I have just visited a small firm that builds laboratory equipment to order, about 40 machines a year, each for a different laboratory. They need a powder dispensing robot for the bench: it doses powder into a rack of 63 glass vials without anyone standing by. Their customers now fill vials by hand, slowly and unevenly.

**Vials.** 22 mm across, 45 mm high, mouth 17.8 mm. Some laboratories will later use a 75 mm high vial of the same width.

**Doses.** 0.05 to 1 ml in steps of 0.05 ml, repeating within 3 percent. Typical powder weighs 0.6 g/ml and cakes a little. A full rack at 0.3 ml a vial should take no more than five minutes. One filling should hold a quarter of a litre, and dense powders bring that to 0.3 kg.

**Cleaning.** Powders change often. Changing the dose size must need no tools, and whatever touches powder must come off the machine for washing.

**Motion.** The rack must carry 2 kg besides itself and its empty vials, and travel runs at 100 mm/s.

**Place.** The bench space is 360 mm wide, 700 mm deep and 550 mm high, with the taller vials too. One person lifts the machine into place, so 18 kg at most with rack and empty vials. Rooms run from 5 to 40 °C, and there is always some powder about.

**Connections.** 230 V through an ordinary IEC lead. A customer's PLC must be able to start a dose with a 24 V pulse. The operator wants a display and an emergency stop at the front. Lifting off the rear cover for service must not expose mains parts.

This is a middle-priced product. Cost matters, but a bad dose costs the customer more than a dearer part. Each order may ask for its own dose sizes, so a variant must not mean a new design.

---

**What 63 vials and 30 mg doses ask for**

At 0.6 g/ml the smallest dose is 30 mg, and 3 percent of that is 0.9 mg. Five minutes for 63 vials gives just under 4.8 s each, travel included. The table must carry 2 kg, and the doser up to 0.3 kg of powder.

**Volume, not weight, sets the dose**

An auger with a scale under the table is the obvious rival. Rack, vials and table weigh about 3 kg, so the scale would have to resolve one part in three million. I choose a disk with one bored pocket: it fills on one side, turns half round and drops its plug on the other.

Pockets of 300, 200, 100 and 50 mm³ cover every step by counting turns. Another size is only another disk, which suits work to order.

**Moving the vials one way and the doser the other**

The vials stand at 30 mm pitch, seven across and nine deep, in a rack of 228 x 308 mm. Nine across would make it 288 mm wide. With 32 mm of air and a 14 mm side cheek on each side that is 380 mm, too wide for the bench.

The air is for fingers: the clamp screws' heads stand 6 mm out from the cheeks, and ISO 13854 asks for 25 mm. A rack of 266 mm would pass the cheeks with 13 mm and could catch a finger. This one leaves 32 mm, and 26 mm beside the heads.

A gantry moving both ways over a fixed rack would fit, but needs rails along both sides and moves the whole bridge. Instead the table runs front to back (250 mm for 240 needed) and the doser runs across (200 mm for 180).

**Two belt axes from the same parts**

Each axis has a NEMA 17 stepper, a 20-tooth pulley and a 6 mm belt, 40 mm a turn. At 100 mm/s that is 150 rpm; a 2 mm screw would need 3000 rpm.

- **Force:** 0.26 N m at the set current / 6.37 mm = 41 N peak. I count on 24 N. The loaded table weighs about 5.2 kg, so 1 m/s² takes about 5 N plus the rails' drag.
- **Table rails:** two 12 mm rails stand 44 mm apart. 20 N on the rack's side edge, 114 mm out, puts 20 x 136 / 44 = 62 N on the nearer carriage, which is rated at 3.72 kN.
- **Position:** a full step is 0.2 mm. The 11 mm nozzle bore has 3.4 mm to spare all round in the vial's mouth.

Both axes are level, so neither has a brake. A strip roofs the table's bed, and the saddle reaches out sideways under it, so falling powder misses the rails.

**A bridge for a doser that hangs forward**

The nozzle stands 135 mm ahead of the beam's middle. Doser and powder, about 1.5 kg, twist the beam with 2 N m. A flat bar of 9.5 x 57 mm lets the nozzle sink about 0.05 mm at mid-span. On the single rail, 2 N m across its 12 mm width is about 170 N.

The nozzle stands 6 mm over the rims. For taller vials the uprights slide 12 mm in slots, and a lower pair of holes adds 25 mm. A powered lift would be a third axis for a setting that rarely changes.

**The disk and what turns it**

The disk is acetal, 6 mm thick, between polished 316 plates. Pocket and outlet lie 14 mm off the axis. Between filling slot and outlet the pocket is shut above and below for nearly 60 degrees, so powder cannot run straight through.

Caking powder may hang in the pocket. It is therefore 1 mm wider below, and a sprung ball dips 0.3 mm into it over the outlet. The largest plug measures 10 mm corner to corner and passes the 11 mm bore.

A 12 N spring and the nozzle's foam ring, about 8 N, hold the faces shut. The gear motor gives 0.25 N m; 2:1 gears at 90 percent make 0.45 N m at the disk. I estimate that faces and powder take 0.35 N m, still to be tested. A Hall sensor reads two magnets in the gear, for fill and drop.

**A head that comes off by hand**

Pressing two buttons frees the head, which slides forward off two 5 mm pins. It has no wires, so it can be washed. Once it is emptied, the nozzle turns 40 degrees and drops; then a knurled nut, the outlet plate and the disk follow.

The gears must mesh again each time. The head's steel plate therefore stops on a milled nose of the chassis, and no printed face sets the gears' distance. Sloping hooks draw the head home.

**Shapes that forty a year can pay for**

Moulds would not pay. Shells, console and buttons are printed in PA12, and fits are reamed or milled afterwards. The nozzle is printed in resin with a smooth bore. Covers are folded aluminium, and the frame is laser-cut and milled plate. The table's bed is stock channel with both rail shoulders milled in one set-up.

The rack is milled HDPE. Over 35 K its corner screws, 175 mm from the middle, move about 0.6 mm against the aluminium table. Slots pointing at the middle allow 1 mm each way.

Motors, rails, belts, cable chain, 24 V supply, screen and stop are bought.

**Mains at the back, one cable to the doser**

Inlet, mains wires and the supply's mains screws lie inside an earthed sheet cover of their own. No wire leads to the rear housing, so it slides off freely to the rear.

Three cables rise in a groove of the left cheek. One ends at a socket in the bridge's hood, and from there a cable with a plug at each end runs through the chain to the doser. The stop has two contacts: one cuts the axes, the other the dosing drive. The PLC's pulse enters through an optocoupler.

**Building and servicing**

Base, supply and mains cover come first, then the table axis as a unit, the cheeks, and the bridge, whose uprights are lowered into grooves in the cheeks' outer faces. Covers and console follow, then carriage, doser, head and rack. The bridge's clamp screws lie above the rear housing, which stays shut when the height changes.

**Check against the brief**

- **63 vials, 45 mm:** met; every vial lies within both travels.
- **75 mm vials:** met with the bridge raised 30 mm.
- **Dose steps:** met with the four disks.
- **3 percent:** to be tested with each powder. On the smallest pocket, 3.2 mm across, 0.05 mm of bore error is already 3 percent, so each disk is calibrated.
- **Full rack in five minutes:** 63 turns of 1.64 s and 62 moves of 0.4 s make about 130 s. Met, with time left for settling.
- **Quarter litre, 0.3 kg:** met; tube and funnel hold about 0.33 litre.
- **No tools, washable:** met; the head comes off whole for washing, though its gear room opens only with a hex key.
- **2 kg and 100 mm/s:** met by calculation.
- **Size:** 326 mm wide, or 341 mm with the doser at its left end, where its cable stands out; 608 mm deep with the spare disks, which leaves the mains plug 111 mm behind the inlet. 447 mm high, and 486 mm at the highest setting. Met.
- **Mass:** under 17 kg estimated with rack and vials. Met by estimate, to be weighed.
- **5 to 40 °C:** the rack's growth is covered; the acetal pocket's, about 1.2 percent in volume, comes out of the 3, and dosing at both ends is to be tested.
- **Powder about:** the table's rails are roofed, but the vents have no filter. Filter mats must be added, and the electrics' heat behind them tested at 40 °C.
- **Mains supply, mains parts covered during service, PLC start, display and stop:** met.
- **Cost:** not costed; parts and hours must be priced before release.

Weak spots that stay open:

- The disk's torque margin is thin. If the test shows more than 0.45 N m, a slower gearbox must go in.
- Vial rims pass only 3.5 mm under the beam, so a vial 4 mm too tall will hit it, and a finger on the rims can be caught. A flap with a switch ahead of the beam must stop the table; it isn't in the model yet.
- The bridge cannot be set between 12 and 25 mm up, so vials of about 60 to 65 mm leave the nozzle high. The buyer must say whether such vials occur; two more pairs of holes in the uprights would then close the gap.
- Lost steps go unseen until the next homing. For a rack that runs alone, the controller must home after every row.
- A fresh head must be primed into a spare vial; the display must ask for it.

design.py (build123d, millimetres) builds the pieces and their assembly, and ends with product, the parts list, where each made piece names the folder of its shop programs. Its other words: bodies: what moves as one, the first standing still; joins: how the copies of a body hold; joints: a tree, each at 0 in the pose drawn; stops: copies that meet at the end of a range; loops: pins that close a linkage; couples: gears, screws, belts and cables; followers: pushed along until they touch; springs: their two ends; cables: drawn only; order: each copy with the way it comes from, and how far; show: about six seconds of the product at work; carries: the load of its use; yearly: how many are made in a year; spec: the ratings, loads, sizes and flows of such a product; drives: what moves each axis; tools: tool points with their payload. Part 1 of 4:

FILE: design.py
"""Powder dispensing robot: a volumetric disk dispenser on the bridge of a two-axis table robot, over a rack of 63 vials."""

import functools
import math
from bisect import bisect
from itertools import accumulate

from build123d import *


# Base. x = 0 is the middle of the machine, y = 0 the seam behind the console.
HALF = 160  # half the width
SHEET = 1.52  # all covers
BEND_R = 1.6
SEAM = 0.3  # gap between neighbouring covers
FOOT_H = 10
BASE_T = 6.35
DECK = FOOT_H + BASE_T
BASE_NOSE, BASE_STEP = -92, -56  # the base plate's front edge, and where it comes out from under the console
COVER_TOP, COVER_END, COVER_R = 88, 290, 5
COVER_FLANGE = 22
COVER_SLOTS, COVER_SLOT_Z, COVER_SLOT = (38, 238), 26, (20, 4)
COVER_SCREWS = [(HALF - 14, y) for y in (20, 135, 268)]
REAR_END, REAR_TOP = 490, 103
BACK_Y, BACK_TOP, REAR_LIP = REAR_END - SHEET, 99, 88.5  # the back panel stays on the base with all its wiring; the rear housing's lip laps over it
REAR_SCREWS = [(x, REAR_END - 14) for x in (-120, 40, 138)]
LIP_SCREWS = [(x, REAR_LIP + 5) for x in (-125, -20, 85)]
BED_GAP, FOAM_T = 0.7, 5  # between the covers and the bed; the foam that shuts that gap over the electrics
ROOF_SEAL, ROOF_SEAL_Y, ROOF_SQUEEZE, END_SQUEEZE = (5, 193), 390, 1.3, 1.5
FEET = [(x, y) for x in (-125, 125) for y in (-25, 455)]
BULKHEAD_T, BULKHEAD_HALF, BULKHEAD_Y = 7.94, 134, (14, 118, 240, 309)
BULKHEAD_SCREWS, BULKHEAD_POST = (-115, 0, 115), 95
BULKHEAD_TABS, TAB, TAB_PLAY = (-58, 58), (20, 5), 0.15  # they stand in slots of the base plate
POST_D, POST_H = 6, 15  # spacers under the rear housing's roof; they come away with it, under the bridge's clamp screws
FLOOR_VENTS = [(x, 350) for x in range(-28, 29, 14)]
BACK_VENTS = [(x, 62) for x in (*range(-135, -100, 10), *range(-10, 11, 10), *range(35, 86, 10))]  # none opens into the mains cover
INLET_AT, INLET_CUT, INLET_SCREWS = (115, 62), (27.5, 47.5), (-20, 20)  # IEC 60320 C14 with fuse and switch
TRIGGER_AT, GX_HOLE = (-80, 58), 12.2  # GX12 socket for a PLC
SUPPLY_AT, SUPPLY = (92, 384), (129, 97, 30)
SUPPLY_HOLES = [(a, b) for a in (-52.5, 52.5) for b in (-38.5, 38.5)]
SUPPLY_WASHER = 0.8  # a plain and a spring washer on each screw, which then enters by the 2 mm that the case allows
EARTH_POINTS = [(121, 475, 270), (110, 475, 270), (22, 440, 90), (22, 428, 270)]  # place and heading of one lug each: from the inlet, to the supply, the back panel and the bed
STUD_AT, BED_EARTH, LUG_T = (24, 72), (0, 365), 0.75  # earth points in the back panel and the bed
MAINS_X, MAINS_FRONT, MAINS_TOP = 99.5, 425, 92  # the mains cover's wall stands on the rib between the supply's two minus screws
MAINS_FOOT, MAINS_SCREWS = (85.5, 449, 479), [(91, y) for y in (456, 472)]  # its foot: left, front and rear edge
BACK_NOTCH = (80, 131, 480)  # in the back panel's foot, round that foot and the mains earth screws
SPARES_AT, SPARES_SCREW = (-45, 55), (25, 20, 4)  # the dosing disks that aren't in use; their thumb screw's length and head

# Boards: outline, fixing holes and the middle of each socket
BOARD_T, STANDOFF_H = 1.6, 6
MOTION_AT, MOTION = (-93, 392), (100, 120)  # no seam of the roof lies over it
MOTION_HOLES = [(a, b) for a in (-45, 45) for b in (-55, 55)]
MOTION_SOCKETS = {"supply": (26, 53), "trigger": (-8, 54), "stop": (26, -54), "screen": (8, -54), "y home": (-8, -54), "y motor": (44, 8), "x motor": (44, -22), "x home": (-25, -54), "head": (-44, -14)}
DOSER_Y, DOSER = 120, (40, 40)
DOSER_HOLES = [(-15.5, 15.5), (15.5, -15.5)]
DOSER_SOCKETS = {"head": (4, 15.5), "motor": (4, -15.3), "vibrator": (16, 0), "sensor": (-10, -16)}
SENSOR_HALF, SENSOR_Y, SENSOR_TAIL = 11, (29, 47), ((9.5, 20), (44.6, 78))  # from the hopper's axis; the tail takes the socket past the pinion
SENSOR_HOLES, SENSOR_SOCKET = [(-7.5, 36), (16.5, 66)], (14.5, 74.5)

# Console
SLOPE = 46  # of the panel
NOSE_Y, NOSE_Z, NOSE_FOOT = -97, 22, 13
CONSOLE_WALL, CONSOLE_R = 3, 6.5
PANEL = Plane(origin=(0, NOSE_Y, NOSE_Z), x_dir=(1, 0, 0), z_dir=(0, -math.sin(math.radians(SLOPE)), math.cos(math.radians(SLOPE))))
SCREEN_AT, SCREEN_BEZEL, SCREEN_GLASS, SCREEN_BODY = (0, 46), (98, 82, 3), (74, 58), (80, 70, 12)
SCREEN_SCREWS = [(x, y) for x in (-45, 45) for y in (-26, 26)]  # studs behind the bezel
SCREEN_STUD = 7
STOP_AT, STOP_HOLE, STOP_DISC = (100, 52), 16.2, (45, 0.5)
CONSOLE_RIBS = (-62, 62, STOP_AT[0] - 18, STOP_AT[0] + 18)  # beside the screen and the stop
CONSOLE_SCREWS = [(x, y) for x in (-146, 146) for y in (-12, -62)]

# Cheeks, uprights and bridge
CHEEK_T, CHEEK_TOP, CHEEK_KNEE, CHEEK_SHOULDER = 14, 159, 100, (306, 402)
CHEEK_SCREWS = (305, 345, 385)
CHEEK_DOWELS, DOWEL, DOWEL_PRESS, DOWEL_SLIP = (325, 470), (5, 12), 4.97, 5.03
DOWEL_SLOT, DOWEL_DEEP = 8, DOWEL[1] - BASE_T + 2  # the front dowel places each cheek; the rear one stands in a slot and only squares it
GROOVE_Y, GROOVE_Z = (326, 369), 45
RISER_Y, RISER_Z, RISER_W, RISER_DEEP = 379, 55, 15, 5  # groove in the left cheek, in which the cables rise to the bridge
RISER_LANE, RISER_CABLES, RISER_SEAL = 4.5, {-1: 3, 0: 3.5, 1: 4}, (93, 104)  # the cables side by side in it, and the sealant round them at the roof
MOTOR_SLACK, HOME_SLACK = [(x, 362, 234) for x in (-25, 55)], (-77, 362, 196)  # the bridge's motor and sensor leads each lie in a bow in the beam, which pays out as the bridge is raised
STRAP_AT, STRAP, STRAP_SCREWS = (383.5, 143), (31, 30), [(10.5, -8), (10.5, 8)]  # holds them in it
UPRIGHT_T, UPRIGHT_FOOT, UPRIGHT_NECK = 7.94, 64, 179
UPRIGHT_HOLES = [(y, z) for z in (140, 115, 90) for y in (337, 358)]
UPRIGHT_SCREWS = UPRIGHT_HOLES[:4]  # all above the rear housing; the lowest pair of holes raises the bridge by a further 25
BRIDGE_LIFT = 12  # the bridge can be set this much higher for taller vials
SPAN = HALF - UPRIGHT_T  # half the beam's length
BEAM_FRONT, BEAM_BACK = 322, 395
WEB_Y, WEB_T, WEB_Z, WEB_H = 342.5, 9.525, 185, 57.15  # flat bar inside the beam
WEB_MID = WEB_Y + WEB_T / 2
BEAM_TOP = WEB_Z + WEB_H + SHEET
BEAM_LIP = 330.5  # front edge of the top cover, which roofs rail and belt
WEB_END_SCREWS = (206.5, 235)
HOOD_EAR, HOOD_EAR_Z = 14.5, (190, 239)  # the hood's back is folded round each upright
HOOD_EAR_SCREWS = [(BEAM_BACK - 9.5, z) for z in (207, 232)]
BEAM_TOP_SCREWS, BEAM_LOW_SCREWS = (-100, 0, 100), (-105, 105)
OUTLET_AT = (-115, 220)  # GX12 socket for the head cable in the beam's back

# Rails, motors and belts of both axes
RAIL_W, RAIL_H, RAIL_PITCH = 12, 13, 25  # miniature profile rail 12: width, height over the carriage, hole pitch
BLOCK_L, BLOCK_HOLES = 45.4, [(a, b) for a in (-10, 10) for b in (-10, 10)]
NEMA_HOLES, NEMA_PILOT = [(a, b) for a in (-15.5, 15.5) for b in (-15.5, 15.5)], 22.2  # NEMA 17
BELT_PITCH, PULLEY_TEETH, BELT_W, BELT_Z = 2, 20, 6, 8.5  # GT2; the belt's middle over the rail's seat
PULLEY_R = PULLEY_TEETH * BELT_PITCH / (2 * math.pi)
BELT_BACK, BELT_LAND, BELT_TOOTH = 0.38, 0.25, 0.7
IDLER_SLOT = (-2, 7)  # travel from its working place; fully in, the belt lifts over the flanges
IDLER_BLOCK, IDLER_BLOCK_X = 12.7, (-18, 6)  # square bar behind the wall: the idler's nut, which a jack screw draws
JACK_DEEP = 12
GRIP_L, GRIP_LOW, GRIP_SCREWS = 28, 3.2, [(x, 0) for x in (-9, 9)]
IDLER_L, IDLER_SHIM = 8.6, 1
IDLER_SPACER, IDLER_TOP = BELT_Z - IDLER_L / 2 - IDLER_SHIM, BELT_Z + IDLER_L / 2 + IDLER_SHIM
BUFFER_D, RUBBER_SEAT = 15, 2.8
PULLEY_SCREW, HOME_FACE, HOME_L = 7.5, 2.2, 30
HOME_IN, FLAG = 1, (6, 8)  # each sensor stands between its belt's runs, this far inside the travel, and trips on a steel pin in the grip 5 mm before the buffer

# Table axis
BED_W, BED_H, BED_WALL, BED_Z = 82.55, 28.575, 4.5, 76.5  # extruded channel
BED_START, BED_FRONT, BED_END, BED_LOW = 1, 24, 432, 7  # the walls are cut down to BED_LOW ahead of the end block
BED_SEAT = BED_Z + BED_WALL
BED_SCREWS = [(x, y) for x in (-9, 9) for y in BULKHEAD_Y]
END_T, END_SCREWS, STRIP_Z, STRIP_T = 12, (-18, 18), 111.5, 3.04
END_Y = (BED_FRONT + END_T / 2, BED_END - END_T / 2)
TABLE_Y, TABLE_RANGE = 148, (-60, 190)
Y_MID = TABLE_Y + sum(TABLE_RANGE) / 2
Y_RAIL_X, Y_RAIL_L, Y_BUFFER_X = 22, 295, 20
SHOULDER_X, SHOULDER_H = Y_RAIL_X + RAIL_W / 2, 1.5  # each rail is pressed against a shoulder, and both are milled in one set-up
Y_IDLER, Y_BELT_TEETH = 50, 370
Y_MOTOR = Y_IDLER + (Y_BELT_TEETH - PULLEY_TEETH) * BELT_PITCH / 2
Y_BUFFERS = [(side * Y_BUFFER_X, TABLE_Y + end + side * (BLOCK_L + BUFFER_D) / 2) for side, end in zip((-1, 1), TABLE_RANGE)]
Y_HOME = (0, TABLE_Y + TABLE_RANGE[0] + HOME_IN)
SADDLE, SADDLE_POST, SADDLE_NOTCH = (72, 70, 8), (8, 17), (24, 14)
SADDLE_TROUGH, WING_Z = 52, (12, 16.5)  # its wings reach out between the bed's walls and the dust strip
TABLE, TABLE_TOP = (220, 300, 4.76), 126
TABLE_SCREWS = [(x, y) for x in (-46.5, 46.5) for y in (-26.5, 26.5)]
RACK, RACK_R = (228, 308, 33), 8  # leaves a finger 26 mm beside the upright screws' heads
RACK_SCREWS = [(x, y) for x in (-102, 102) for y in (-142, 142)]
RACK_SLOT = (7, 5.6)  # under the thumb screws; each points at the middle, so the rack stays centred as it grows with heat
RACK_EDGE, VIAL_PLAY = 1, 0.5
RACK_GROOVE, RACK_GROOVE_Z, RACK_GROOVE_R = (236, 6, 14), 14, 25  # finger groove: length, depth, height; its floor; its run-out
VIAL_D, VIAL_H, VIAL_SUNK, VIAL_PITCH, VIAL_GRID = 22, 45, 24, 30, (7, 9)
VIALS = [((i - (VIAL_GRID[0] - 1) / 2) * VIAL_PITCH, (j - (VIAL_GRID[1] - 1) / 2) * VIAL_PITCH) for j in range(VIAL_GRID[1]) for i in range(VIAL_GRID[0])]

# Bridge axis
HEAD_X, HEAD_RANGE = -90, (-10, 190)
X_END = HEAD_X + HEAD_RANGE[1]
X_RAIL_Z, X_RAIL_L, X_BELT_Z, X_BELT_TEETH = 228, 245, 206.5, 280
X_MOTOR = (X_BELT_TEETH - PULLEY_TEETH) * BELT_PITCH / 4
X_BUFFERS = [(side * (X_END + (BLOCK_L + BUFFER_D) / 2), X_RAIL_Z) for side in (-1, 1)]
X_HOME = (HOME_IN - X_END, X_BELT_Z)
TONGUE_W, TONGUE_T, TONGUE_Z = 40, 4.76, 199
TONGUE_SCREWS = (-10, 10)
CARRIAGE_W, CARRIAGE_Z, CARRIAGE_TOP, CARRIAGE_BACK = 56, 246.5, 265, 388
CARRIAGE_FRONT, CARRIAGE_MID = WEB_Y - RAIL_H, (CARRIAGE_Z + CARRIAGE_TOP) / 2
MOUNT_Y, MOUNT_T, MOUNT_TOP, MOUNT_SLOT = 364.5, 9.5, 316, 4  # the slots set the nozzle's height
MOUNT_MID, MOUNT_EAR, MOUNT_SUNK, ARM_SCREWS = MOUNT_Y + MOUNT_T / 2, 20, 2, (-23, -13)
GUSSET_T, GUSSET_LOW, GUSSET_HIGH = 3.04, (339, 357), (273, 289)

# Cable chain
LINK_PITCH, LINK_W, LINK_H, LINK_WALL, LINK_TAIL = 20, 16, 12, 1.8, 28
CHAIN_Y, CHAIN_Z, CHAIN_X = 406, 254, -70  # the pin of the fixed end
CHAIN_RUNS = (5, 5, 6)  # links in the lower run, the bend and the upper run
CHAIN_TURN = 180 / CHAIN_RUNS[1]
CHAIN_RISE = LINK_PITCH / math.sin(math.radians(CHAIN_TURN / 2))
CHAIN_TOP = CHAIN_Z + CHAIN_RISE + LINK_H / 2
CHAIN_SCREWS, CHAIN_FLOOR = (14, 23), 3  # behind the end pins
SHELF, SHELF_L, SHELF_Z = (25.4, 3), 26, 232  # stock angle under the fixed end
SHELF_X = CHAIN_X - sum(CHAIN_SCREWS) / 2
SHELF_SCREWS = [(SHELF_X + x, SHELF_Z) for x in (-7, 7)]

# Dispenser. Its origin lies on the hopper's axis, in the head's underside.
NOZZLE_Y, HEAD_Z = 212, 258
HEAD_H, HEAD_SPLIT, HEAD_BACK = 62, 26, 40.4
HEAD_ROWS = [(z, -half, half, front, 57.5, (2, 2), -7) for z, half, front in ((0, 42.5, -50.5), (13, 43.5, -51.5), (HEAD_SPLIT, 44, -52), (44, 43.5, -51.5), (HEAD_H, 42, -49.5))]
HEAD_CROWN, HEAD_CROWN_Y, HEAD_FALL = 38, 4, 42  # the flat top, and the slope of the facet round its front
HEAD_SEAM, NOTCH_D, NOTCH_TURN = 0.8, 7, -40  # the groove between the halves; the notch under the hopper's rim
EAR_X, EAR_Y, EAR_Z = (27.2, 29), 45.5, (44, 53)  # the head's ears lap into the drive body
HOPPER_D, HOPPER_WALL, HOPPER_H = 63.5, 3.175, 124  # stock tube
LID_D, LID_H, LID_RIM, LID_PLAY = 69, 9, 6, 0.9
NOZZLE_D, NOZZLE_L, NOZZLE_TIP = 51, 72, 13
NOZZLE_BORE = 11  # the largest shot passes as one plug, whichever way it tumbles
BODY_FRONT, BODY_BACK, BODY_WALL = 41, 152, 3
BODY_ROWS = [(BODY_FRONT, -29, 29, 1, 119, (2.6, 6), 45), (60, -29, 29, 2, 120, (2.6, 6), 45), (85, -29, 29, 5, 114, (2.6, 6), 45), (110, -28, 28, 10, 98, (2.8, 6), 44), (130, -27, 27, 16, 80, (3, 6), 43), (BODY_BACK, -25, 25, 23, 60, (4, 6), 42)]
BUTTON_AT, BUTTON_D, BUTTON_OUT = (62, 74), 24, 31.5
SCOOP_TAIL, SCOOP_R = (87, 70), (13.5, 6)  # the finger scoop's floor: a drop that runs back from the button
SCOOP_X, SCOOP_LEAN, SCOOP_FLARE = 25.4, 6, 55

# Inside the head
GEAR_MODULE, CARRIER_TEETH, PINION_TEETH, BACKLASH = 1.25, 60, 30, 0.3  # coarse enough to stay in mesh over the latch's play
TOOTH_POINT = (0.4, 0.2)  # the teeth are pointed from this far under the usual tip to this far over it, and turn each other aside as the head slides on
PINION_Y = GEAR_MODULE * (CARRIER_TEETH + PINION_TEETH) / 2
GEAR_ROOM = 79.4
HEAD_SCREWS = [(0, -44), (-28, 33), (28, 33)]
THROAT_R, FACE_SEAL, SEAL_GAP, SEAL_STRETCH = 20.5, (22, 24.9, 4), 2.9, 1  # a foam ring is stretched over a lip of the collar, and one over a lip of the nozzle
SPIGOT_R, LUG, LUG_RAMP = FACE_SEAL[1], (10, 2.2, 3), 0.9  # the nozzle's bayonet; lug: width, reach, height
LUG_Z, LUG_TURN, NOZZLE_PLAY, LIP_GAP = 3, 40, 0.5, 0.8
PLATE_Z, PLATE_D, PLATE_T, PLATE_FLAT = 14, 2 * SPIGOT_R, 4, 23.3  # outlet plate and disk come out through the nozzle's seat; one flat keys each
DISK_Z, DISK_D, DISK_T, DISK_FLAT = PLATE_Z + PLATE_T, 46, 6, 21  # its flat is square to the magnets' line: the carrier reads alike either way round
SHOT, SPARE_SHOTS = 300, (200, 100, 50)  # cubic mm in the pocket of the fitted disk and of the others; any size between is bored to order
POCKET_R, POCKET_FLARE = 14, 1  # the pocket is this much wider below than above, and lets go of its plug at the first push
EJECTOR, EJECTOR_BALL, EJECTOR_SUNK, EJECTOR_DIP = (6, 7), 5, 0.7, 0.3  # over the outlet a sprung ball snaps into the pocket and gives that push; the pocket's edge lifts it out again
EJECTOR_HOLE, EJECTOR_LEAD = 5.98, 0.3  # reamed through, a light press that leaves the ball free; a stepped punch sets the thin case to depth from above
MAGNET_R, MAGNET_HOLE, MAGNET_T = 33, 3.92, 4
MAGNET_DEEP = 5
CARRIER_T, CARRIER_RIM, CARRIER_LEAD = DISK_T - 0.2, (25.4, 27, 2.2), 0.6  # the rim keeps what creeps over the disk out of the gears
CROSS_SLOT, OUTLET_D, DISK_BORE = (15, 2.6, 3), 12, 6.03
FILL_W, FILL_ARC, FILL_CHAMFER = 9, 90, 1.5  # the pocket runs under the filling slot for 160 degrees
INLET_Z, INLET_R, INLET_FOOT, INLET_T, INLET_H, BOSS_D = DISK_Z + DISK_T, 25.5, 4, 8, 14, 12
INLET_EAR, INLET_REACH, INLET_TONGUE = 17, 35, 20
INLET_SCREWS_AT, INLET_DOWELS = [(30, -4), (-30, 4)], [(30, 4), (-30, -4)]
INLET_DOWEL, PIN_PRESS, PIN_SLIP = (3, 10), 2.97, 3.03
INLET_FLOOR, INLET_TOP = INLET_Z + INLET_T, INLET_Z + INLET_H
COLLAR_D, COLLAR_Z, COLLAR_STEP, COLLAR_TOP = 50.2, INLET_FLOOR + 0.5, 58, 84
HOPPER_SEAT, HOPPER_SEAL, HOPPER_SEAL_Z = (58.4, 24), (54, 2.5), 70  # the seat is bored, and squeezes its O-ring by 12 %
SPINDLE_D, SPINDLE_FLATS, SPINDLE_THREAD, CROSS_PIN_Z, CROSS_PIN_HOLE = 5.97, 4.2, 10, INLET_Z - 1.5, 1.98
BUSH_D, BUSH_FLANGE, BUSH_SUNK = 8, 12, 1.1
NUT_Z = PLATE_Z - 1  # the disk nut seats on the spindle's lower shoulder, so there is nothing to set after a change of disk
THRUST_Z, THRUST_T = INLET_TOP + 1, 1.6
PRELOAD_Z, PRELOAD_D, PRELOAD_WIRE, PRELOAD_L = THRUST_Z + THRUST_T, 10, 1, 10  # the spindle's spring: 12 N on the metering faces; the nozzle's seal adds 8
BELL_Z, BELL_D, BELL_BORE, BELL_ROOF, BELL_KEY = INLET_FLOOR + 0.5, 18, BOSS_D + 0.7, 2, 1  # only its seal touches the boss
BELL_SEAL_Z, BELL_GROOVE, BELL_HOLE = BELL_Z + 2.5, (14.65, 2), 6.1
STIRRER_W, STIRRER_T, STIRRER_R, STIRRER_Z = 10, 1.9, 19.2, INLET_FLOOR + 0.4
STIRRER_TURN = 40  # one foot follows 50 degrees behind the pocket
BELL_TOP = PRELOAD_Z + PRELOAD_L + BELL_ROOF
RETAINER_Z, RETAINER_TOP = BELL_TOP + STIRRER_T, 109  # it seats on the spindle's shoulder, which fixes the spring's length
CROSS_BAR, CROSS_BAR_Z, CROSS_BAR_HOLE = (4, 36), 73, 3.97

# Inside the drive body
CHASSIS_Z, CHASSIS_T, CHASSIS_HALF, CHASSIS_FRONT = 30, 10, 22, 44.4
CHASSIS_MID, CHASSIS_TOP = CHASSIS_Z + CHASSIS_T / 2, CHASSIS_Z + CHASSIS_T
CHASSIS_NOSE = 28.5  # the inlet plate's tongue stops on it: two milled faces set the gears' distance
HEEL_HALF, HEEL_T, HEEL_TOP = 16, 9, 54  # the chassis's upright end, which is bolted to the carriage
HEEL_Y = MOUNT_Y - NOZZLE_Y
HEEL_SCREWS = [(x, z) for x in (-11, 11) for z in (CHASSIS_MID, 48)]
GEARMOTOR_SEAT, GEARMOTOR_PILOT = 22.6, 12.1
GEARMOTOR_Z, GEARMOTOR_HOLES = CHASSIS_Z + 3, [(a, b) for a in (-6.01, 6.01) for b in (-6.01, 6.01)]  # 17 mm bolt circle
PINION_Z, PINION_W, PINION_HUB, PINION_BORE = DISK_Z - 0.5, 7, (11, 5), 4
GUIDE_X, GUIDE_TIP, GUIDE_L, GUIDE_SLIP = 17, 23, 30, 5.07
VIBRATOR, VIBRATOR_AT, VIBRATOR_Z = (8.7, 25), (13, 92), 22
WIRE_HOLE_AT, WIRE_HOLE = (-10, 92), 8.1
CHASSIS_SCREWS = (112, 128)
FACE_Y, FACE_T = 42.2, 2
LATCH_X, LATCH_Z, LATCH_SHANK, LATCH_BARB, LATCH_TIP = (17, 21.5), (44, 52), 20.5, 25, 26
CATCH_AT, CATCH_PIN = (23.4, 37.3), (3, 30)  # each hook falls in behind a steel pin, reamed into the head in one jig with the inlet plate's dowels
LATCH_SLOPE, LATCH_RAMP, LATCH_LAND, LATCH_ROOT = 7, 30, 0.8, 1.25  # the milled catch draws the head home, and takes up 0.3 either way
LATCH_PIVOT, LATCH_HUB, LATCH_SWING, LATCH_OVER = (18.5, 84), (9, 26), 4.6, 1.6  # each button is a lever on an upright rod; latched, it has 1.6 degrees left to its stop
LATCH_ROD, ROD_PRESS, ROD_SLIP = (4, 36), 3.97, 4.1
HOOK_TRAVEL, HOOK_OVER = (round((LATCH_PIVOT[1] - LATCH_TIP) * math.radians(angle), 1) for angle in (LATCH_SWING, LATCH_OVER))
GEARMOTOR_D = 22
SPRING_AT, SPRING_D, SPRING_WIRE = (73, 63), 9, 1  # 7 N at each button
SHELL_SCREWS, SHELL_CLEAR = [(58, 105), (104, 84), (92, 16)], 3.6  # ISO 273 coarse
PILOT, PILOT_SEAT, PILOT_SLOT = (6, 1.5), (6.4, 1.7), 7.2  # a pilot round each screw; the first seat is round, and the others are slots that point at it
ENTRY_AT, ENTRY_X, ENTRY_WALL = (122, 62), -28, 2  # GX12 socket for the head cable in the left shell


X, Y, Z = Vector(1, 0, 0), Vector(0, 1, 0), Vector(0, 0, 1)
CUT = Mode.SUBTRACT
ON_BASE = (Align.CENTER, Align.CENTER, Align.MIN)
PITCH = {2: 0.4, 2.5: 0.45, 3: 0.5, 4: 0.7, 5: 0.8}  # ISO metric coarse
CLEAR = {2: 2.4, 2.5: 2.9, 3: 3.4, 4: 4.5, 5: 5.5}  # ISO 273 medium
LOCK_WASHER = {3: (3.2, 6, 0.4), 4: (4.3, 8, 0.5), 5: (5.3, 10, 0.6)}  # DIN 6797 A
CLINCH = {3: (4.2, 6.3, 1.5), 5: (6.4, 8.7, 2)}  # self-clinching nuts: hole, body, height
CLINCH_HOLE = CLINCH[3][0]
COUNTERBORE = {3: 6, 4: 8}
POINT = math.tan(math.radians(31))  # height of a 118 degree drill point, for each mm of radius


def facing(at, way):
    """A place whose z axis points along way."""
    return Location(Plane(origin=at, z_dir=way))


def block(x0, x1, y0, y1, z0, z1, mode=Mode.ADD):
    with Locations(((x0 + x1) / 2, (y0 + y1) / 2, (z0 + z1) / 2)):
        Box(abs(x1 - x0), abs(y1 - y0), abs(z1 - z0), mode=mode)


def rounds(points, way, d, length, mode=Mode.ADD):
    """A cylinder from each point along way."""
    with Locations(*[facing(p, way) for p in points]):
        Cylinder(d / 2, length, align=ON_BASE, mode=mode)


def holes(points, way, d, depth):
    rounds(points, way, d, depth, CUT)


def cones(points, way, d0, d1, length, mode=CUT):
    with Locations(*[facing(p, way) for p in points]):
        Cone(d0 / 2, d1 / 2, length, align=ON_BASE, mode=mode)


def drilled(points, way, d, depth):
    """Blind holes that end in the drill's point."""
    holes(points, way, d, depth)
    cones([Vector(p) + way * depth for p in points], way, d, 0, POINT * d / 2)


def tapped(points, way, m, depth):
    """Blind threads; the core hole goes three pitches deeper."""
    drilled(points, way, round(m - PITCH[m], 2), depth + 3 * PITCH[m])
    holes(points, way, m, depth)


def counterbored(points, way, m, depth, sunk):
    holes(points, way, CLEAR[m], depth)
    holes(points, way, COUNTERBORE[m], sunk)


def countersunk(points, way, m, depth):
    """For ISO 10642 heads."""
    holes(points, way, CLEAR[m], depth)
    cones(points, way, 2.3 * m, CLEAR[m], (2.3 * m - CLEAR[m]) / 2)


def turned(points, plane=Plane.XZ):
    """Half section of a round piece, as (radius, height)."""
    with BuildSketch(plane) as half:
        Polygon(*points, align=None)
    return half.sketch


def folded(plane, corners, radii=None, t=SHEET):
    """Section of a folded sheet. corners follow its outer face anticlockwise; radii are inside."""
    radii = radii or [BEND_R] * (len(corners) - 2)
    outer = [Vector(p) for p in corners]
    left = [Z.cross((b - a).normalized()) for a, b in zip(outer, outer[1:])]
    inner = [p + t * n for p, n in zip(outer, [left[0], *(a + b for a, b in zip(left, left[1:])), left[-1]])]
    with BuildSketch(plane) as section:
        Polygon(*outer, *inner[::-1], align=None)
        for out, inside, r in zip(outer[1:], inner[1:], radii):
            fillet(section.vertices().sort_by_distance(out)[0], r + t)
            fillet(section.vertices().sort_by_distance(inside)[0], r)
    return section.sketch


def section(x, y0, y1, z0, z1, n, mid):
    """A superelliptic outline across X: y0 to y1 wide at height mid, z0 to z1 high; n says how full it is above and below."""
    y, half, edges = (y0 + y1) / 2, (y1 - y0) / 2, []
    for high, power in zip((z1 - mid, z0 - mid), n):
        turns = [k * math.pi / 400 for k in range(401)]
        rise = [abs(math.sin(t)) ** (2 / power) if 0 < k < 400 else 0 for k, t in enumerate(turns)]
        fine = [Vector(x, y + half * math.copysign(abs(math.cos(t)) ** (2 / power), math.cos(t)), mid + high * r) for t, r in zip(turns, rise)]
        run = [0, *accumulate((b - a).length for a, b in zip(fine, fine[1:]))]
        spots = [(bisect(run, s := run[-1] * k / 12) - 1, s) for k in range(1, 12)]
        points = [fine[0], *(fine[i] + (fine[i + 1] - fine[i]) * ((s - run[i]) / (run[i + 1] - run[i])) for i, s in spots), fine[-1]]
        ways = [Vector(0, 0, way * high).normalized() * (run[-1] / 12) for way in (1, -1)]
        edges.append(Edge.make_spline(points, ways, parameters=list(range(13)), scale=False))
    return Wire(edges)


def inset(row, by, x=None):
    return (row[0] if x is None else x, row[1] + by, row[2] - by, row[3] + by, row[4] - by, *row[5:])


def even(rows, count=24):
    """Rows at even steps, on curves that pass through the given ones and never overshoot them."""
    flat = [(*r[:5], *r[5], r[6]) for r in rows]
    steps = [math.hypot(b[0] - a[0], max(abs(v - u) for u, v in zip(a[1:5], b[1:5]))) for a, b in zip(flat, flat[1:])]
    rates = [[(v - u) / h for u, v in zip(a, b)] for a, b, h in zip(flat, flat[1:], steps)]
    slopes = [rates[0], *([2 * p * q / (p + q) if p * q > 0 else 0 for p, q in zip(a, b)] for a, b in zip(rates, rates[1:])), rates[-1]]
    out = []
    for i in range(count):
        s, k = i * sum(steps) / (count - 1), 0
        while k < len(steps) - 1 and s > steps[k]:
            s, k = s - steps[k], k + 1
        t, h = s / steps[k], steps[k]
        r = [(1 + 2 * t) * (1 - t) ** 2 * a + t * (1 - t) ** 2 * h * p + t * t * (3 - 2 * t) * b + t * t * (t - 1) * h * q for a, b, p, q in zip(flat[k], flat[k + 1], slopes[k], slopes[k + 1])]
        out.append((*r[:5], (r[5], r[6]), r[7]))
    return out


def eased(row, depth):
    """Rows that round the edge of a flat end over depth."""
    return [inset(row, abs(depth) * (1 - f), row[0] + depth * (1 - math.sqrt(1 - f * f))) for f in (0.15, 0.3, 0.5, 0.7, 0.87, 0.97, 1)]


def lofted(rows, at):
    return Solid.make_loft([at * section(*row) for row in even(rows)])


UPWARD = Plane(origin=(0, 0, 0), x_dir=Z, z_dir=Y)  # rows that rise along z
REARWARD = Plane(origin=(0, 0, 0), x_dir=Y, z_dir=Z)  # rows that run along y


@functools.cache
def head_skin():
    """The outside of the dosing head: a barrel with a rounded foot, a facet round the front of its top, and a flat back."""
    reach = 30
    with BuildPart() as skin:
        add(lofted(eased(HEAD_ROWS[0], 9) + HEAD_ROWS[1:], UPWARD))
        block(-50, 50, HEAD_BACK, 70, -1, HEAD_H + 1, CUT)
        fall = math.tan(math.radians(HEAD_FALL))
        facet = turned([(HEAD_CROWN - 1, HEAD_H + fall), (HEAD_CROWN + reach, HEAD_H - reach * fall), (HEAD_CROWN + reach, HEAD_H + fall)], Plane.XZ.offset(-HEAD_CROWN_Y))
        revolve(facet, Axis((0, HEAD_CROWN_Y, 0), Z), mode=CUT)
    return skin.part


@functools.cache
def body_skin():
    """The outside of the drive body: arched over the motor, falling to a small flat back."""
    return lofted(BODY_ROWS[:-1] + eased(inset(BODY_ROWS[-1], -0.5), -4)[::-1], REARWARD)


@functools.cache
def console_skin(wall=0):
    """The console's wedge; with wall, the room inside it, which is open below and behind."""
    s, c = math.sin(math.radians(SLOPE)), math.cos(math.radians(SLOPE))
    nose, top, back, low = NOSE_Y + wall, COVER_TOP - wall, -SEAM + wall, NOSE_FOOT - wall
    knee = NOSE_Z + wall * (s - 1) / c
    with BuildPart() as wedge:
        with BuildSketch(Plane.YZ):
            Polygon((nose, low), (back, low), (back, top), (nose + (top - knee) * c / s, top), (nose, knee), align=None)
            fillet([v for v in vertices() if v.X < back - 1 and v.Y > low + 1], CONSOLE_R + 3 - wall)
        extrude(amount=HALF - wall, both=True)
        fillet([e for e in wedge.edges() if abs(e.center().X) > HALF - wall - 0.1 and e.center().Y < back - 0.1 and e.center().Z > low + 0.1], CONSOLE_R - wall)
    return wedge.part


def gear_tip(teeth):
    return GEAR_MODULE * (teeth + 2) / 2 + TOOTH_POINT[1]


def gear_outline(teeth):
    """Pointed involute teeth, 20 degrees, with a tooth on +x."""
    pitch_r, pressure = GEAR_MODULE * teeth / 2, math.radians(20)
    base, eaves, root = pitch_r * math.cos(pressure), gear_tip(teeth) - sum(TOOTH_POINT), pitch_r - 1.25 * GEAR_MODULE

    def flank(k, side, r):
        roll = math.acos(min(1, base / r))
        half = (math.pi * GEAR_MODULE - BACKLASH) / (4 * pitch_r) + math.tan(pressure) - pressure - math.tan(roll) + roll
        angle = 2 * math.pi * k / teeth + side * half
        return Vector(r * math.cos(angle), r * math.sin(angle))

    edges = []
    for k in range(teeth):
        for side in (-1, 1):
            edges.append(Edge.make_three_point_arc(*(flank(k, side, r) for r in (max(root, base), pitch_r, eaves))))
            edges.append(Edge.make_line(flank(k, side, eaves), flank(k, 0, gear_tip(teeth))))
            edges += [Edge.make_line(flank(k, side, root), flank(k, side, base))] if root < base else []
        edges.append(Edge.make_line(flank(k, 1, root), flank(k + 1, -1, root)))
    return Face(Wire(edges))


def disk_outline(play=0):
    """A circle with one flat, which keys it."""
    with BuildSketch() as outline:
        Circle(DISK_D / 2 + play)
        with Locations((DISK_FLAT + play, 0)):
            Rectangle(DISK_D, DISK_D, align=(Align.MIN, Align.CENTER), mode=CUT)
        fillet(outline.vertices().filter_by(lambda v: abs(v.Y) > 1), 4)
    return outline.sketch


def pocket_sizes(volume):
    """Upper and lower diameter of the tapered pocket that holds a volume."""
    mean = round(math.sqrt(4 * volume / (math.pi * DISK_T) - POCKET_FLARE**2 / 12), 2)
    return mean - POCKET_FLARE / 2, mean + POCKET_FLARE / 2


def inlet_outline(z, play=0):
    """A circle with an ear on each side and a tongue toward the drive body."""
    with BuildSketch(Plane.XY.offset(z)) as outline:
        Rectangle(3 * INLET_REACH, INLET_EAR + 2 * play)
        Circle(INLET_REACH + play, mode=Mode.INTERSECT)
        Circle(INLET_R + play)
        Rectangle(INLET_TONGUE + 2 * play, CHASSIS_NOSE + play, align=(Align.CENTER, Align.MIN))
        corners = outline.vertices().filter_by(lambda v: abs(v.Y) > 1 and abs(v.X) > 1)
        fillet(corners.filter_by(lambda v: math.hypot(v.X, v.Y) < INLET_R + play + 0.1), 3.3 - play)
        fillet([v for v in outline.vertices() if abs(v.Y) > 1 and math.hypot(v.X, v.Y) > CHASSIS_NOSE + 1 + play], 1.5 + play)
    return outline.sketch


def scoop_outline(side, grow=0, inward=0):
    """The finger scoop's floor on one shell; it leans with the shell's side."""
    floor = Plane(origin=(side * SCOOP_X, *BUTTON_AT), x_dir=Y * side, z_dir=(X * side).rotate(Axis.Y, -side * SCOOP_LEAN))
    tail, (large, small) = Vector(side * (SCOOP_TAIL[0] - BUTTON_AT[0]), SCOOP_TAIL[1] - BUTTON_AT[1]), (r + grow for r in SCOOP_R)
    flanks = [tail.normalized().rotate(Axis.Z, way * math.degrees(math.acos((large - small) / tail.length))) for way in (-1, 1)]
    with BuildSketch(floor.offset(-inward)) as drop:
        Circle(large)
        with Locations(tail):
            Circle(small)
        Polygon(flanks[0] * large, tail + flanks[0] * small, tail + flanks[1] * small, flanks[1] * large, align=None)
    return drop.sketch


def idler_slot():
    """In an axis's frame, from the idler's working place."""
    with BuildSketch() as slot:
        with Locations((sum(IDLER_SLOT) / 2, 0)):
            SlotCenterToCenter(IDLER_SLOT[1] - IDLER_SLOT[0], CLEAR[5])
    return slot.sketch


def rail_holes(length):
    count = int((length - 10) // RAIL_PITCH) + 1
    return [(k - (count - 1) / 2) * RAIL_PITCH for k in range(count)]


def both_sides(points):
    return [(side * x, y) for side in (1, -1) for x, y in points]


def supply_screws():
    return [(SUPPLY_AT[0] + b, SUPPLY_AT[1] + a) for a, b in SUPPLY_HOLES]


def motion_posts():
    return [(MOTION_AT[0] + a, MOTION_AT[1] + b) for a, b in MOTION_HOLES]


# Base


def make_base_plate():
    with BuildPart() as plate:
        with BuildSketch() as outline:
            side = [(HALF - 5, BASE_NOSE), (HALF - 5, BASE_STEP), (HALF, BASE_STEP), (HALF, REAR_END)]
            Polygon(*side, *[(-x, y) for x, y in side[::-1]], align=None)
            fillet(outline.vertices().group_by(Axis.Y)[0], 6)
            with Locations(*FLOOR_VENTS):
                SlotOverall(50, 7, rotation=90, mode=CUT)
            with Locations(*[(x, y) for x in BULKHEAD_TABS for y in BULKHEAD_Y]):
                Rectangle(TAB[0] + 2 * TAB_PLAY, BULKHEAD_T + 2 * TAB_PLAY, mode=CUT)
        extrude(amount=BASE_T)
        holes(both_sides(COVER_SCREWS) + REAR_SCREWS + supply_screws(), Z, CLEAR[3], BASE_T)
        holes(CONSOLE_SCREWS + [(x, y) for x in BULKHEAD_SCREWS for y in BULKHEAD_Y], Z, CLEAR[4], BASE_T)
        holes(both_sides([(HALF - CHEEK_T / 2, y) for y in CHEEK_SCREWS]), Z, CLEAR[5], BASE_T)
        holes(both_sides([(HALF - CHEEK_T / 2, y) for y in CHEEK_DOWELS]), Z, DOWEL_PRESS, BASE_T)
        holes(FEET + [(x, y) for x, y, turn in EARTH_POINTS], Z, 4, BASE_T)
        holes(motion_posts() + MAINS_SCREWS, Z, 3, BASE_T)
    return plate.part


def make_bulkhead():
    """Carries the bed and the covers."""
    top, seat, notch = COVER_TOP - SHEET - DECK, BED_Z - DECK, BED_W / 2 + TAB_PLAY
    with BuildPart() as bulkhead:
        with BuildSketch() as outline:
            Rectangle(2 * BULKHEAD_HALF, top, align=(Align.CENTER, Align.MIN))
            with Locations(*[(x, 0) for x in BULKHEAD_TABS]):
                Rectangle(*TAB, align=(Align.CENTER, Align.MAX))
            chamfer(outline.vertices().group_by(Axis.Y)[0], 1)
            with Locations((0, top)):
                Rectangle(2 * notch, 2 * (top - seat), mode=CUT)
            with Locations((-78, 32), (78, 32)):
                RectangleRounded(58, 46, 8, mode=CUT)
            with Locations((0, 30)):
                RectangleRounded(76, 30, 8, mode=CUT)
        extrude(amount=BULKHEAD_T / 2, both=True)
        holes([(0, seat - IDLER_BLOCK / 2, -BULKHEAD_T / 2)], Z, CLEAR[3], BULKHEAD_T)  # in the first, for the belt's jack screw
        tapped([(x, 0, 0) for x in BULKHEAD_SCREWS], Y, 4, 10.5)
        tapped([(x, seat, 0) for x, y in BED_SCREWS if y == BULKHEAD_Y[0]], -Y, 4, 8.5)
        tapped([(side * BULKHEAD_POST, top, 0) for side in (-1, 1)], -Y, 3, 10)
    return bulkhead.part


def side_cover_fold(side):
    corners = [(side * x, z) for x, z in ((HALF - COVER_FLANGE, DECK), (HALF, DECK), (HALF, COVER_TOP), (BED_W / 2 + BED_GAP, COVER_TOP))]
    return Plane.XZ, corners[::side], [BEND_R, COVER_R][::side]


def side_cover(side):
    with BuildPart() as cover:
        extrude(folded(*side_cover_fold(side)), amount=COVER_END, dir=Y)
        with BuildSketch(Plane.YZ.offset(side * HALF)):
            with Locations(*[(y, COVER_SLOT_Z) for y in COVER_SLOTS]):
                SlotOverall(*COVER_SLOT)
        extrude(amount=2 * SHEET, both=True, mode=CUT)
        holes([(side * x, y, DECK) for x, y in COVER_SCREWS], Z, CLINCH_HOLE, SHEET)
    return cover.part


def make_right_cover():
    return side_cover(1)


def make_left_cover():
    return side_cover(-1)


REAR_HALF = HALF - CHEEK_T - SEAM
REAR_FOLD = Plane.YZ, [(REAR_END, REAR_LIP), (REAR_END, REAR_TOP), (COVER_END + SEAM, REAR_TOP), (COVER_END + SEAM, COVER_TOP - 2)]
BACK_FOLD = Plane.YZ, [(BACK_Y - COVER_FLANGE, DECK), (BACK_Y, DECK), (BACK_Y, BACK_TOP)]
BACK = Plane(origin=(0, BACK_Y, 0), x_dir=X, z_dir=-Y)


def make_rear_housing():
    """The roof of the electrics. No wire leads to it, so it comes off by itself."""
    with BuildPart() as housing:
        extrude(folded(*REAR_FOLD), amount=REAR_HALF, both=True)
        block(-BED_W / 2 - BED_GAP, BED_W / 2 + BED_GAP, COVER_END - 1, BED_END + FOAM_T - END_SQUEEZE, BED_Z, REAR_TOP + 1, CUT)
        holes([(side * BULKHEAD_POST, BULKHEAD_Y[-1], REAR_TOP) for side in (-1, 1)], -Z, CLEAR[3], SHEET)
        holes([(x, REAR_END, z) for x, z in LIP_SCREWS], -Y, CLEAR[3], SHEET)
    return housing.part


def make_roof_seal():
    """Closed-cell silicone foam, drawn free. It is stuck under an edge of the roof, and presses on the bed or the cheek beside it."""
    with BuildPart() as strip:
        Box(*ROOF_SEAL, FOAM_T, align=ON_BASE)
    return strip.part


def make_end_seal():
    """The same foam on the bed's rear end."""
    with BuildPart() as pad:
        Box(BED_W, STRIP_Z - BED_Z, FOAM_T, align=(Align.CENTER, Align.MIN, Align.MIN))
    return pad.part


def make_back_panel():
    left, right, rear = BACK_NOTCH
    with BuildPart() as panel:
        extrude(folded(*BACK_FOLD), amount=REAR_HALF, both=True)
        block(left, right, BACK_Y - COVER_FLANGE, rear, DECK, DECK + SHEET, CUT)
        holes([(x, y, DECK) for x, y in REAR_SCREWS], Z, CLINCH_HOLE, SHEET)
        with BuildSketch(BACK):
            with Locations(*BACK_VENTS):
                SlotOverall(46, 3, rotation=90)
            with Locations(INLET_AT):
                RectangleRounded(*INLET_CUT, 1.5)
                with Locations(*[(x, 0) for x in INLET_SCREWS]):
                    Circle(CLINCH_HOLE / 2)
            with Locations(*LIP_SCREWS):
                Circle(CLINCH_HOLE / 2)
            with Locations(TRIGGER_AT):
                Circle(GX_HOLE / 2)
            with Locations(STUD_AT):
                Circle(2)
            with Locations(SPARES_AT):
                Circle(CLINCH[5][0] / 2)
        extrude(amount=SHEET, mode=CUT)
    return panel.part


def make_mains_cover():
    """With back panel, right cheek and base plate it shuts in the inlet, the mains wires and the supply's mains screws."""
    left, right, bend = MAINS_X - SHEET / 2, MAINS_X + SHEET / 2, BEND_R + SHEET
    toe, near, far = MAINS_FOOT
    front, rear, top, low = MAINS_FRONT + bend, BACK_Y - SHEET - SEAM, MAINS_TOP - bend, DECK + bend
    case_end, over_case, over_ribs = SUPPLY_AT[1] + SUPPLY[0] / 2 - 16.5, DECK + SUPPLY[2] + 0.6, DECK + 25.6
    with BuildPart() as cover:
        with BuildSketch(Plane.YZ.offset(left)):  # the wall follows the supply's outline
            Polygon((front, over_case), (case_end, over_case), (case_end, over_ribs), (near, over_ribs), (near, low), (rear, low), (rear, top), (front, top), align=None)
        extrude(amount=SHEET)
        extrude(folded(Plane.XZ.offset(-front - 1), [(REAR_HALF, MAINS_TOP), (left, MAINS_TOP), (left, top - 2)]), amount=rear - front - 1, dir=Y)
        extrude(folded(Plane.XY.offset(over_case), [(left, front + 2), (left, MAINS_FRONT), (REAR_HALF, MAINS_FRONT)]), amount=top - over_case - 1, dir=Z)
        block(left + 2 * bend, REAR_HALF, MAINS_FRONT, front + 1, MAINS_TOP - SHEET, MAINS_TOP)  # top and front meet in a seam
        block(left + 2 * bend, REAR_HALF, MAINS_FRONT, MAINS_FRONT + SHEET, top - 1, MAINS_TOP - SHEET - 2 * SEAM)
        extrude(folded(Plane.XZ.offset(-near), [(toe, DECK), (right, DECK), (right, low + 2)]), amount=far - near, dir=Y)
        holes([(x, y, DECK) for x, y in MAINS_SCREWS], Z, CLEAR[3], SHEET)
    return cover.part

def make_console():
    with BuildPart() as posts:
        rounds([(x, y, DECK) for x, y in CONSOLE_SCREWS], Z, 11, COVER_TOP)
        for x, y in CONSOLE_SCREWS:
            block(x, math.copysign(HALF, x), y - 1.5, y + 1.5, DECK, COVER_TOP)
        for x in CONSOLE_RIBS:
            with BuildSketch(Plane.YZ.offset(x)):
                Polygon((NOSE_Y, DECK), (NOSE_Y + 14, DECK), (-30, COVER_TOP - 14), (-SEAM, COVER_TOP - 10), (-SEAM, COVER_TOP), (NOSE_Y, COVER_TOP), align=None)
            extrude(amount=1.25, both=True)
        add(console_skin(1), mode=Mode.INTERSECT)
    with BuildPart() as console:
        add(console_skin())
        add(console_skin(CONSOLE_WALL), mode=CUT)
        add(posts.part)
        block(-HALF - 1, HALF + 1, BASE_STEP - SEAM, 1, 0, DECK, CUT)
        holes([(x, y, DECK) for x, y in CONSOLE_SCREWS], Z, 5, 9)
        with BuildSketch(PANEL):
            with Locations(SCREEN_AT):
                Rectangle(SCREEN_BODY[0] + 0.8, SCREEN_BODY[1] + 0.8)
                with Locations(*SCREEN_SCREWS):
                    Circle(CLEAR[3] / 2)
            with Locations(STOP_AT):
                Circle(STOP_HOLE / 2 + 0.1)
        extrude(amount=-CONSOLE_WALL, mode=CUT)
    return console.part


# Bridge. Cheeks and uprights are drawn flat, as (y, z) of the machine, from their inner face.


def cheek(side):
    front, back = CHEEK_SHOULDER
    with BuildPart() as plate:
        with BuildSketch() as outline:
            Polygon((COVER_END + SEAM, DECK), (REAR_END, DECK), (REAR_END, REAR_TOP), (back, REAR_TOP), (back, CHEEK_TOP), (front, CHEEK_TOP), (COVER_END + SEAM, CHEEK_KNEE), align=None)
            fillet(outline.vertices().sort_by_distance((back, REAR_TOP))[0], 5)
            with Locations(*[(y, z + BRIDGE_LIFT / 2) for y, z in UPRIGHT_SCREWS]):
                SlotCenterToCenter(BRIDGE_LIFT, CLEAR[5], rotation=90, mode=CUT)
        extrude(amount=side * CHEEK_T)
        with BuildSketch(Plane.XY.offset(side * CHEEK_T)):
            with Locations((sum(GROOVE_Y) / 2, CHEEK_TOP)):
                RectangleRounded(GROOVE_Y[1] - GROOVE_Y[0], 2 * (CHEEK_TOP - GROOVE_Z), 5)
        extrude(amount=-side * UPRIGHT_T, mode=CUT)
        tapped([(y, DECK, side * CHEEK_T / 2) for y in CHEEK_SCREWS], Y, 5, 11)
        drilled([(CHEEK_DOWELS[0], DECK, side * CHEEK_T / 2)], Y, DOWEL_SLIP, DOWEL_DEEP)
        with BuildSketch(Plane(origin=(CHEEK_DOWELS[1], DECK, side * CHEEK_T / 2), x_dir=X, z_dir=Y)):
            SlotOverall(DOWEL_SLOT, DOWEL_SLIP)
        extrude(amount=DOWEL_DEEP, mode=CUT)
    return plate.part


def make_right_cheek():
    return cheek(1)


def strap_screws():
    return [(STRAP_AT[0] + y, STRAP_AT[1] + z) for y, z in STRAP_SCREWS]


def make_left_cheek():
    with BuildPart() as plate:
        add(cheek(-1))
        with BuildSketch():
            with Locations((RISER_Y, CHEEK_TOP)):
                RectangleRounded(RISER_W, 2 * (CHEEK_TOP - RISER_Z), 5)
        extrude(amount=-RISER_DEEP, mode=CUT)
        tapped(strap_screws(), -Z, 3, 6)
    return plate.part


def make_cable_strap():
    with BuildPart() as strap:
        with BuildSketch():
            RectangleRounded(*STRAP, 3)
            with Locations(*STRAP_SCREWS):
                Circle(CLEAR[3] / 2, mode=CUT)
        extrude(amount=SHEET)
    return strap.part


def upright(side):
    front, back, rear = GROOVE_Y[0] + 0.3, GROOVE_Y[1] - 0.3, BEAM_BACK - SHEET - BEND_R
    with BuildPart() as plate:
        with BuildSketch() as outline:
            Polygon((front, UPRIGHT_FOOT), (back, UPRIGHT_FOOT), (back, UPRIGHT_NECK), (rear, UPRIGHT_NECK), (rear, BEAM_TOP), (BEAM_FRONT, BEAM_TOP), (BEAM_FRONT, UPRIGHT_NECK), (front, UPRIGHT_NECK), align=None)
            fillet([v for v in outline.vertices() if front - 0.1 < v.X < back + 0.1], 3.5)
        extrude(amount=side * UPRIGHT_T)
        holes([(y, z, 0) for y, z in UPRIGHT_HOLES], Z * side, 5, UPRIGHT_T)
        holes(HOOD_EAR_SCREWS, Z * side, 3, UPRIGHT_T)
        countersunk([(WEB_MID, z, side * UPRIGHT_T) for z in WEB_END_SCREWS], Z * -side, 4, UPRIGHT_T)
    return plate.part


def make_right_upright():
    return upright(1)


def make_left_upright():
    with BuildPart() as plate:
        add(upright(-1))
        holes([(WEB_Y + WEB_T + IDLER_BLOCK / 2, X_BELT_Z)], -Z, CLEAR[3], UPRIGHT_T)  # for the belt's jack screw
    return plate.part


def make_beam_web():
    """The flat bar that carries the bridge axis."""
    low, high, mid = WEB_Z - X_BELT_Z, WEB_Z + WEB_H - X_BELT_Z, -WEB_T / 2
    with BuildPart() as web:
        block(-SPAN, SPAN, low, high, -WEB_T, 0)
        holes([(x, X_RAIL_Z - X_BELT_Z) for x in rail_holes(X_RAIL_L) + [x for x, z in X_BUFFERS]], -Z, 3, WEB_T)
        holes([(X_HOME[0], X_HOME[1] - X_BELT_Z)], -Z, 5, WEB_T)
        holes([(X_MOTOR, 0)], -Z, NEMA_PILOT, WEB_T)
        counterbored([(X_MOTOR + a, b) for a, b in NEMA_HOLES], -Z, 3, WEB_T, 3.3)
        with BuildSketch():
            with Locations((-X_MOTOR, 0)):
                add(idler_slot())
        extrude(amount=-WEB_T, mode=CUT)
        tapped([(x, high, mid) for x in BEAM_TOP_SCREWS], -Y, 3, 6)
        tapped([(x, low, mid) for x in BEAM_LOW_SCREWS], Y, 3, 6)
        for side in (-1, 1):
            tapped([(side * SPAN, z - X_BELT_Z, mid) for z in WEB_END_SCREWS], X * -side, 4, 9)
    return web.part


BEAM_UNDER = WEB_Z - SHEET
FRONT_FOLD = Plane.YZ, [(BEAM_FRONT, BEAM_TOP - 1), (BEAM_FRONT, BEAM_UNDER), (WEB_MID + 6, BEAM_UNDER)]
HOOD_FOLD = Plane.YZ, [(WEB_MID + 6 + SEAM, BEAM_UNDER), (BEAM_BACK, BEAM_UNDER), (BEAM_BACK, BEAM_TOP), (BEAM_LIP, BEAM_TOP)]


def make_beam_front():
    with BuildPart() as cover:
        extrude(folded(*FRONT_FOLD), amount=SPAN - SEAM, both=True)
        with BuildSketch(Plane.XY.offset(BEAM_UNDER)):  # the slots set its gap to the carriage
            with Locations(*[(x, WEB_MID) for x in BEAM_LOW_SCREWS]):
                SlotCenterToCenter(2, CLEAR[3], rotation=90)
        extrude(amount=SHEET, mode=CUT)
    return cover.part


def make_beam_hood():
    with BuildPart() as cover:
        extrude(folded(*HOOD_FOLD), amount=SPAN - SEAM, both=True)
        for side in (1, -1):
            ear = [(side * x, y) for x, y in ((HALF + SHEET, BEAM_BACK - HOOD_EAR), (HALF + SHEET, BEAM_BACK), (SPAN - 1, BEAM_BACK))]
            extrude(folded(Plane.XY.offset(HOOD_EAR_Z[0]), ear[::side]), amount=HOOD_EAR_Z[1] - HOOD_EAR_Z[0], dir=Z)
            holes([(side * HALF, y, z) for y, z in HOOD_EAR_SCREWS], X * side, CLEAR[3], SHEET)
        holes([(x, WEB_MID, BEAM_TOP) for x in BEAM_TOP_SCREWS], -Z, CLEAR[3], SHEET)
        block(-SPAN, 13 - SPAN, WEB_MID, BEAM_BACK, BEAM_UNDER, WEB_Z + BEND_R, CUT)  # open way for the rising cables
        holes([(OUTLET_AT[0], BEAM_BACK, OUTLET_AT[1])], -Y, GX_HOLE, SHEET)
        holes([(x, BEAM_BACK, z) for x, z in SHELF_SCREWS], -Y, CLINCH_HOLE, SHEET)
    return cover.part


def make_chain_shelf():
    """Stock angle."""
    leg, wall = SHELF
    with BuildPart() as shelf:
        block(-SHELF_L / 2, SHELF_L / 2, 0, leg, -wall, 0)
        block(-SHELF_L / 2, SHELF_L / 2, 0, wall, -leg, 0)
        holes([(CHAIN_X - x - SHELF_X, CHAIN_Y - BEAM_BACK, 0) for x in CHAIN_SCREWS], -Z, 3, wall)
        holes([(x - SHELF_X, 0, z - CHAIN_Z + LINK_H / 2) for x, z in SHELF_SCREWS], Y, CLEAR[3], wall)
    return shelf.part


# Table axis


def make_bed():
    """Extruded channel; z = 0 is its milled floor, the rails' seat."""
    inner, top = BED_W / 2 - BED_WALL, BED_H - BED_WALL
    with BuildPart() as bed:
        block(-BED_W / 2, BED_W / 2, BED_START, BED_END, -BED_WALL, top)
        block(-inner, inner, BED_START, BED_END, SHOULDER_H, top, CUT)
        block(-SHOULDER_X, SHOULDER_X, BED_START, BED_END, 0, top, CUT)
        block(-BED_W / 2, BED_W / 2, BED_START, BED_FRONT, BED_LOW - BED_WALL, top, CUT)
        holes(both_sides([(Y_RAIL_X, Y_MID + y) for y in rail_holes(Y_RAIL_L)]) + Y_BUFFERS, -Z, 3, BED_WALL)
        holes([Y_HOME], -Z, 5, BED_WALL)
        holes([BED_EARTH], -Z, 4, BED_WALL)
        holes([(0, Y_MOTOR)], -Z, NEMA_PILOT, BED_WALL)
        holes([(a, Y_MOTOR + b) for a, b in NEMA_HOLES] + [(x, y) for x in END_SCREWS for y in END_Y], -Z, CLEAR[3], BED_WALL)
        countersunk(BED_SCREWS, -Z, 4, BED_WALL)
        with BuildSketch():
            with Locations((0, Y_IDLER)):
                add(idler_slot(), rotation=90)
        extrude(amount=-BED_WALL, mode=CUT)
    return bed.part


def make_end_block():
    half, top = BED_W / 2 - BED_WALL - 0.3, STRIP_Z - BED_SEAT
    with BuildPart() as end:
        block(-half, half, -END_T / 2, END_T / 2, 0, top)
        for side in (-1, 1):
            block(side * (SHOULDER_X - 0.2), side * half, -END_T, END_T, 0, SHOULDER_H + 0.2, CUT)
        tapped([(x, 0, 0) for x in END_SCREWS], Z, 3, 7)
        tapped([(x, 0, top) for x in END_SCREWS], -Z, 3, 6)
    return end.part


def make_dust_strip():
    """Roofs the whole bed, so that the slots for the saddle face sideways."""
    with BuildPart() as strip:
        block(-BED_W / 2, BED_W / 2, BED_FRONT, BED_END, 0, STRIP_T)
        holes([(x, y) for x in END_SCREWS for y in END_Y], Z, CLEAR[3], STRIP_T)
    return strip.part


def make_saddle():
    wide, long, thick = SADDLE
    top, reach = TABLE_TOP - TABLE[2] - BED_SEAT - RAIL_H, TABLE_SCREWS[-1][0] + SADDLE_POST[0] / 2
    with BuildPart() as saddle:
        with BuildSketch():
            Rectangle(wide, long)
            with Locations((0, -long / 2), (0, long / 2)):
                RectangleRounded(SADDLE_NOTCH[0], 2 * SADDLE_NOTCH[1], 7, mode=CUT)  # room for the idler
        extrude(amount=thick)
        for side in (-1, 1):
            block(side * SADDLE_TROUGH / 2, side * wide / 2, -long / 2, long / 2, thick, WING_Z[1])
            block(side * wide / 2, side * reach, -long / 2, long / 2, *WING_Z)
        with Locations(*[(x, y, WING_Z[1]) for x, y in TABLE_SCREWS]):
            Box(*SADDLE_POST, top - WING_Z[1], align=ON_BASE)
        tapped([(x, y, top) for x, y in TABLE_SCREWS], -Z, 4, 9)
        counterbored([(x, y, WING_Z[1]) for x, y in saddle_screws() + [(b, a) for a, b in GRIP_SCREWS]], -Z, 3, WING_Z[1], WING_Z[1] - thick + 3)
    return saddle.part


def saddle_screws():
    return both_sides([(Y_RAIL_X + a, b) for a, b in BLOCK_HOLES])


def make_belt_grip():
    """One run of the slack belt is laid into its toothed slot, which the carriage then shuts. z = 0 is the rail's seat."""
    land, slot = BELT_LAND - PULLEY_R + 0.05, BELT_LAND + BELT_BACK + 0.3
    floor, mouth = BELT_Z - BELT_W / 2 - 0.2, BELT_Z + BELT_W / 2 + 0.2
    with BuildPart() as grip:
        block(-GRIP_L / 2, GRIP_L / 2, -8.2, 4.4, GRIP_LOW, RAIL_H)
        with BuildSketch(Plane.XY.offset(floor)):
            with Locations((0, land)):
                Rectangle(GRIP_L, slot, align=(Align.CENTER, Align.MAX))
                with GridLocations(BELT_PITCH, 0, GRIP_L // BELT_PITCH + 1, 1):
                    Rectangle(1.3, BELT_TOOTH, align=(Align.CENTER, Align.MIN))
        extrude(amount=RAIL_H - floor, mode=CUT)
        with BuildSketch(Plane.YZ):  # lead-in
            Polygon((land - slot, mouth), (land, mouth), (land + 1.2, RAIL_H), (land - slot - 0.35, RAIL_H), align=None)
        extrude(amount=GRIP_L / 2, both=True, mode=CUT)
        holes([(x, y, RAIL_H) for x, y in GRIP_SCREWS], -Z, 4, 7)
        holes([(0, 0, GRIP_LOW)], Z, FLAG[0] + 0.1, FLAG[1])
    return grip.part


def make_idler_block():
    """z = 0 lies on the wall's back, x = 0 on the idler's axis."""
    with BuildPart() as nut_bar:
        block(*IDLER_BLOCK_X, -IDLER_BLOCK / 2, IDLER_BLOCK / 2, -IDLER_BLOCK, 0)
        holes([(0, 0)], -Z, 5, IDLER_BLOCK)
        tapped([(IDLER_BLOCK_X[0], 0, -IDLER_BLOCK / 2)], X, 3, JACK_DEEP)
    return nut_bar.part


def make_table_plate():
    with BuildPart() as table:
        with BuildSketch():
            RectangleRounded(TABLE[0], TABLE[1], RACK_R - 2)
            with Locations((-73, 0), (73, 0)):
                RectangleRounded(30, 220, 12, mode=CUT)
        extrude(amount=TABLE[2])
        holes(RACK_SCREWS, Z, 5, TABLE[2])
        countersunk([(x, y, TABLE[2]) for x, y in TABLE_SCREWS], -Z, 4, TABLE[2])
    return table.part
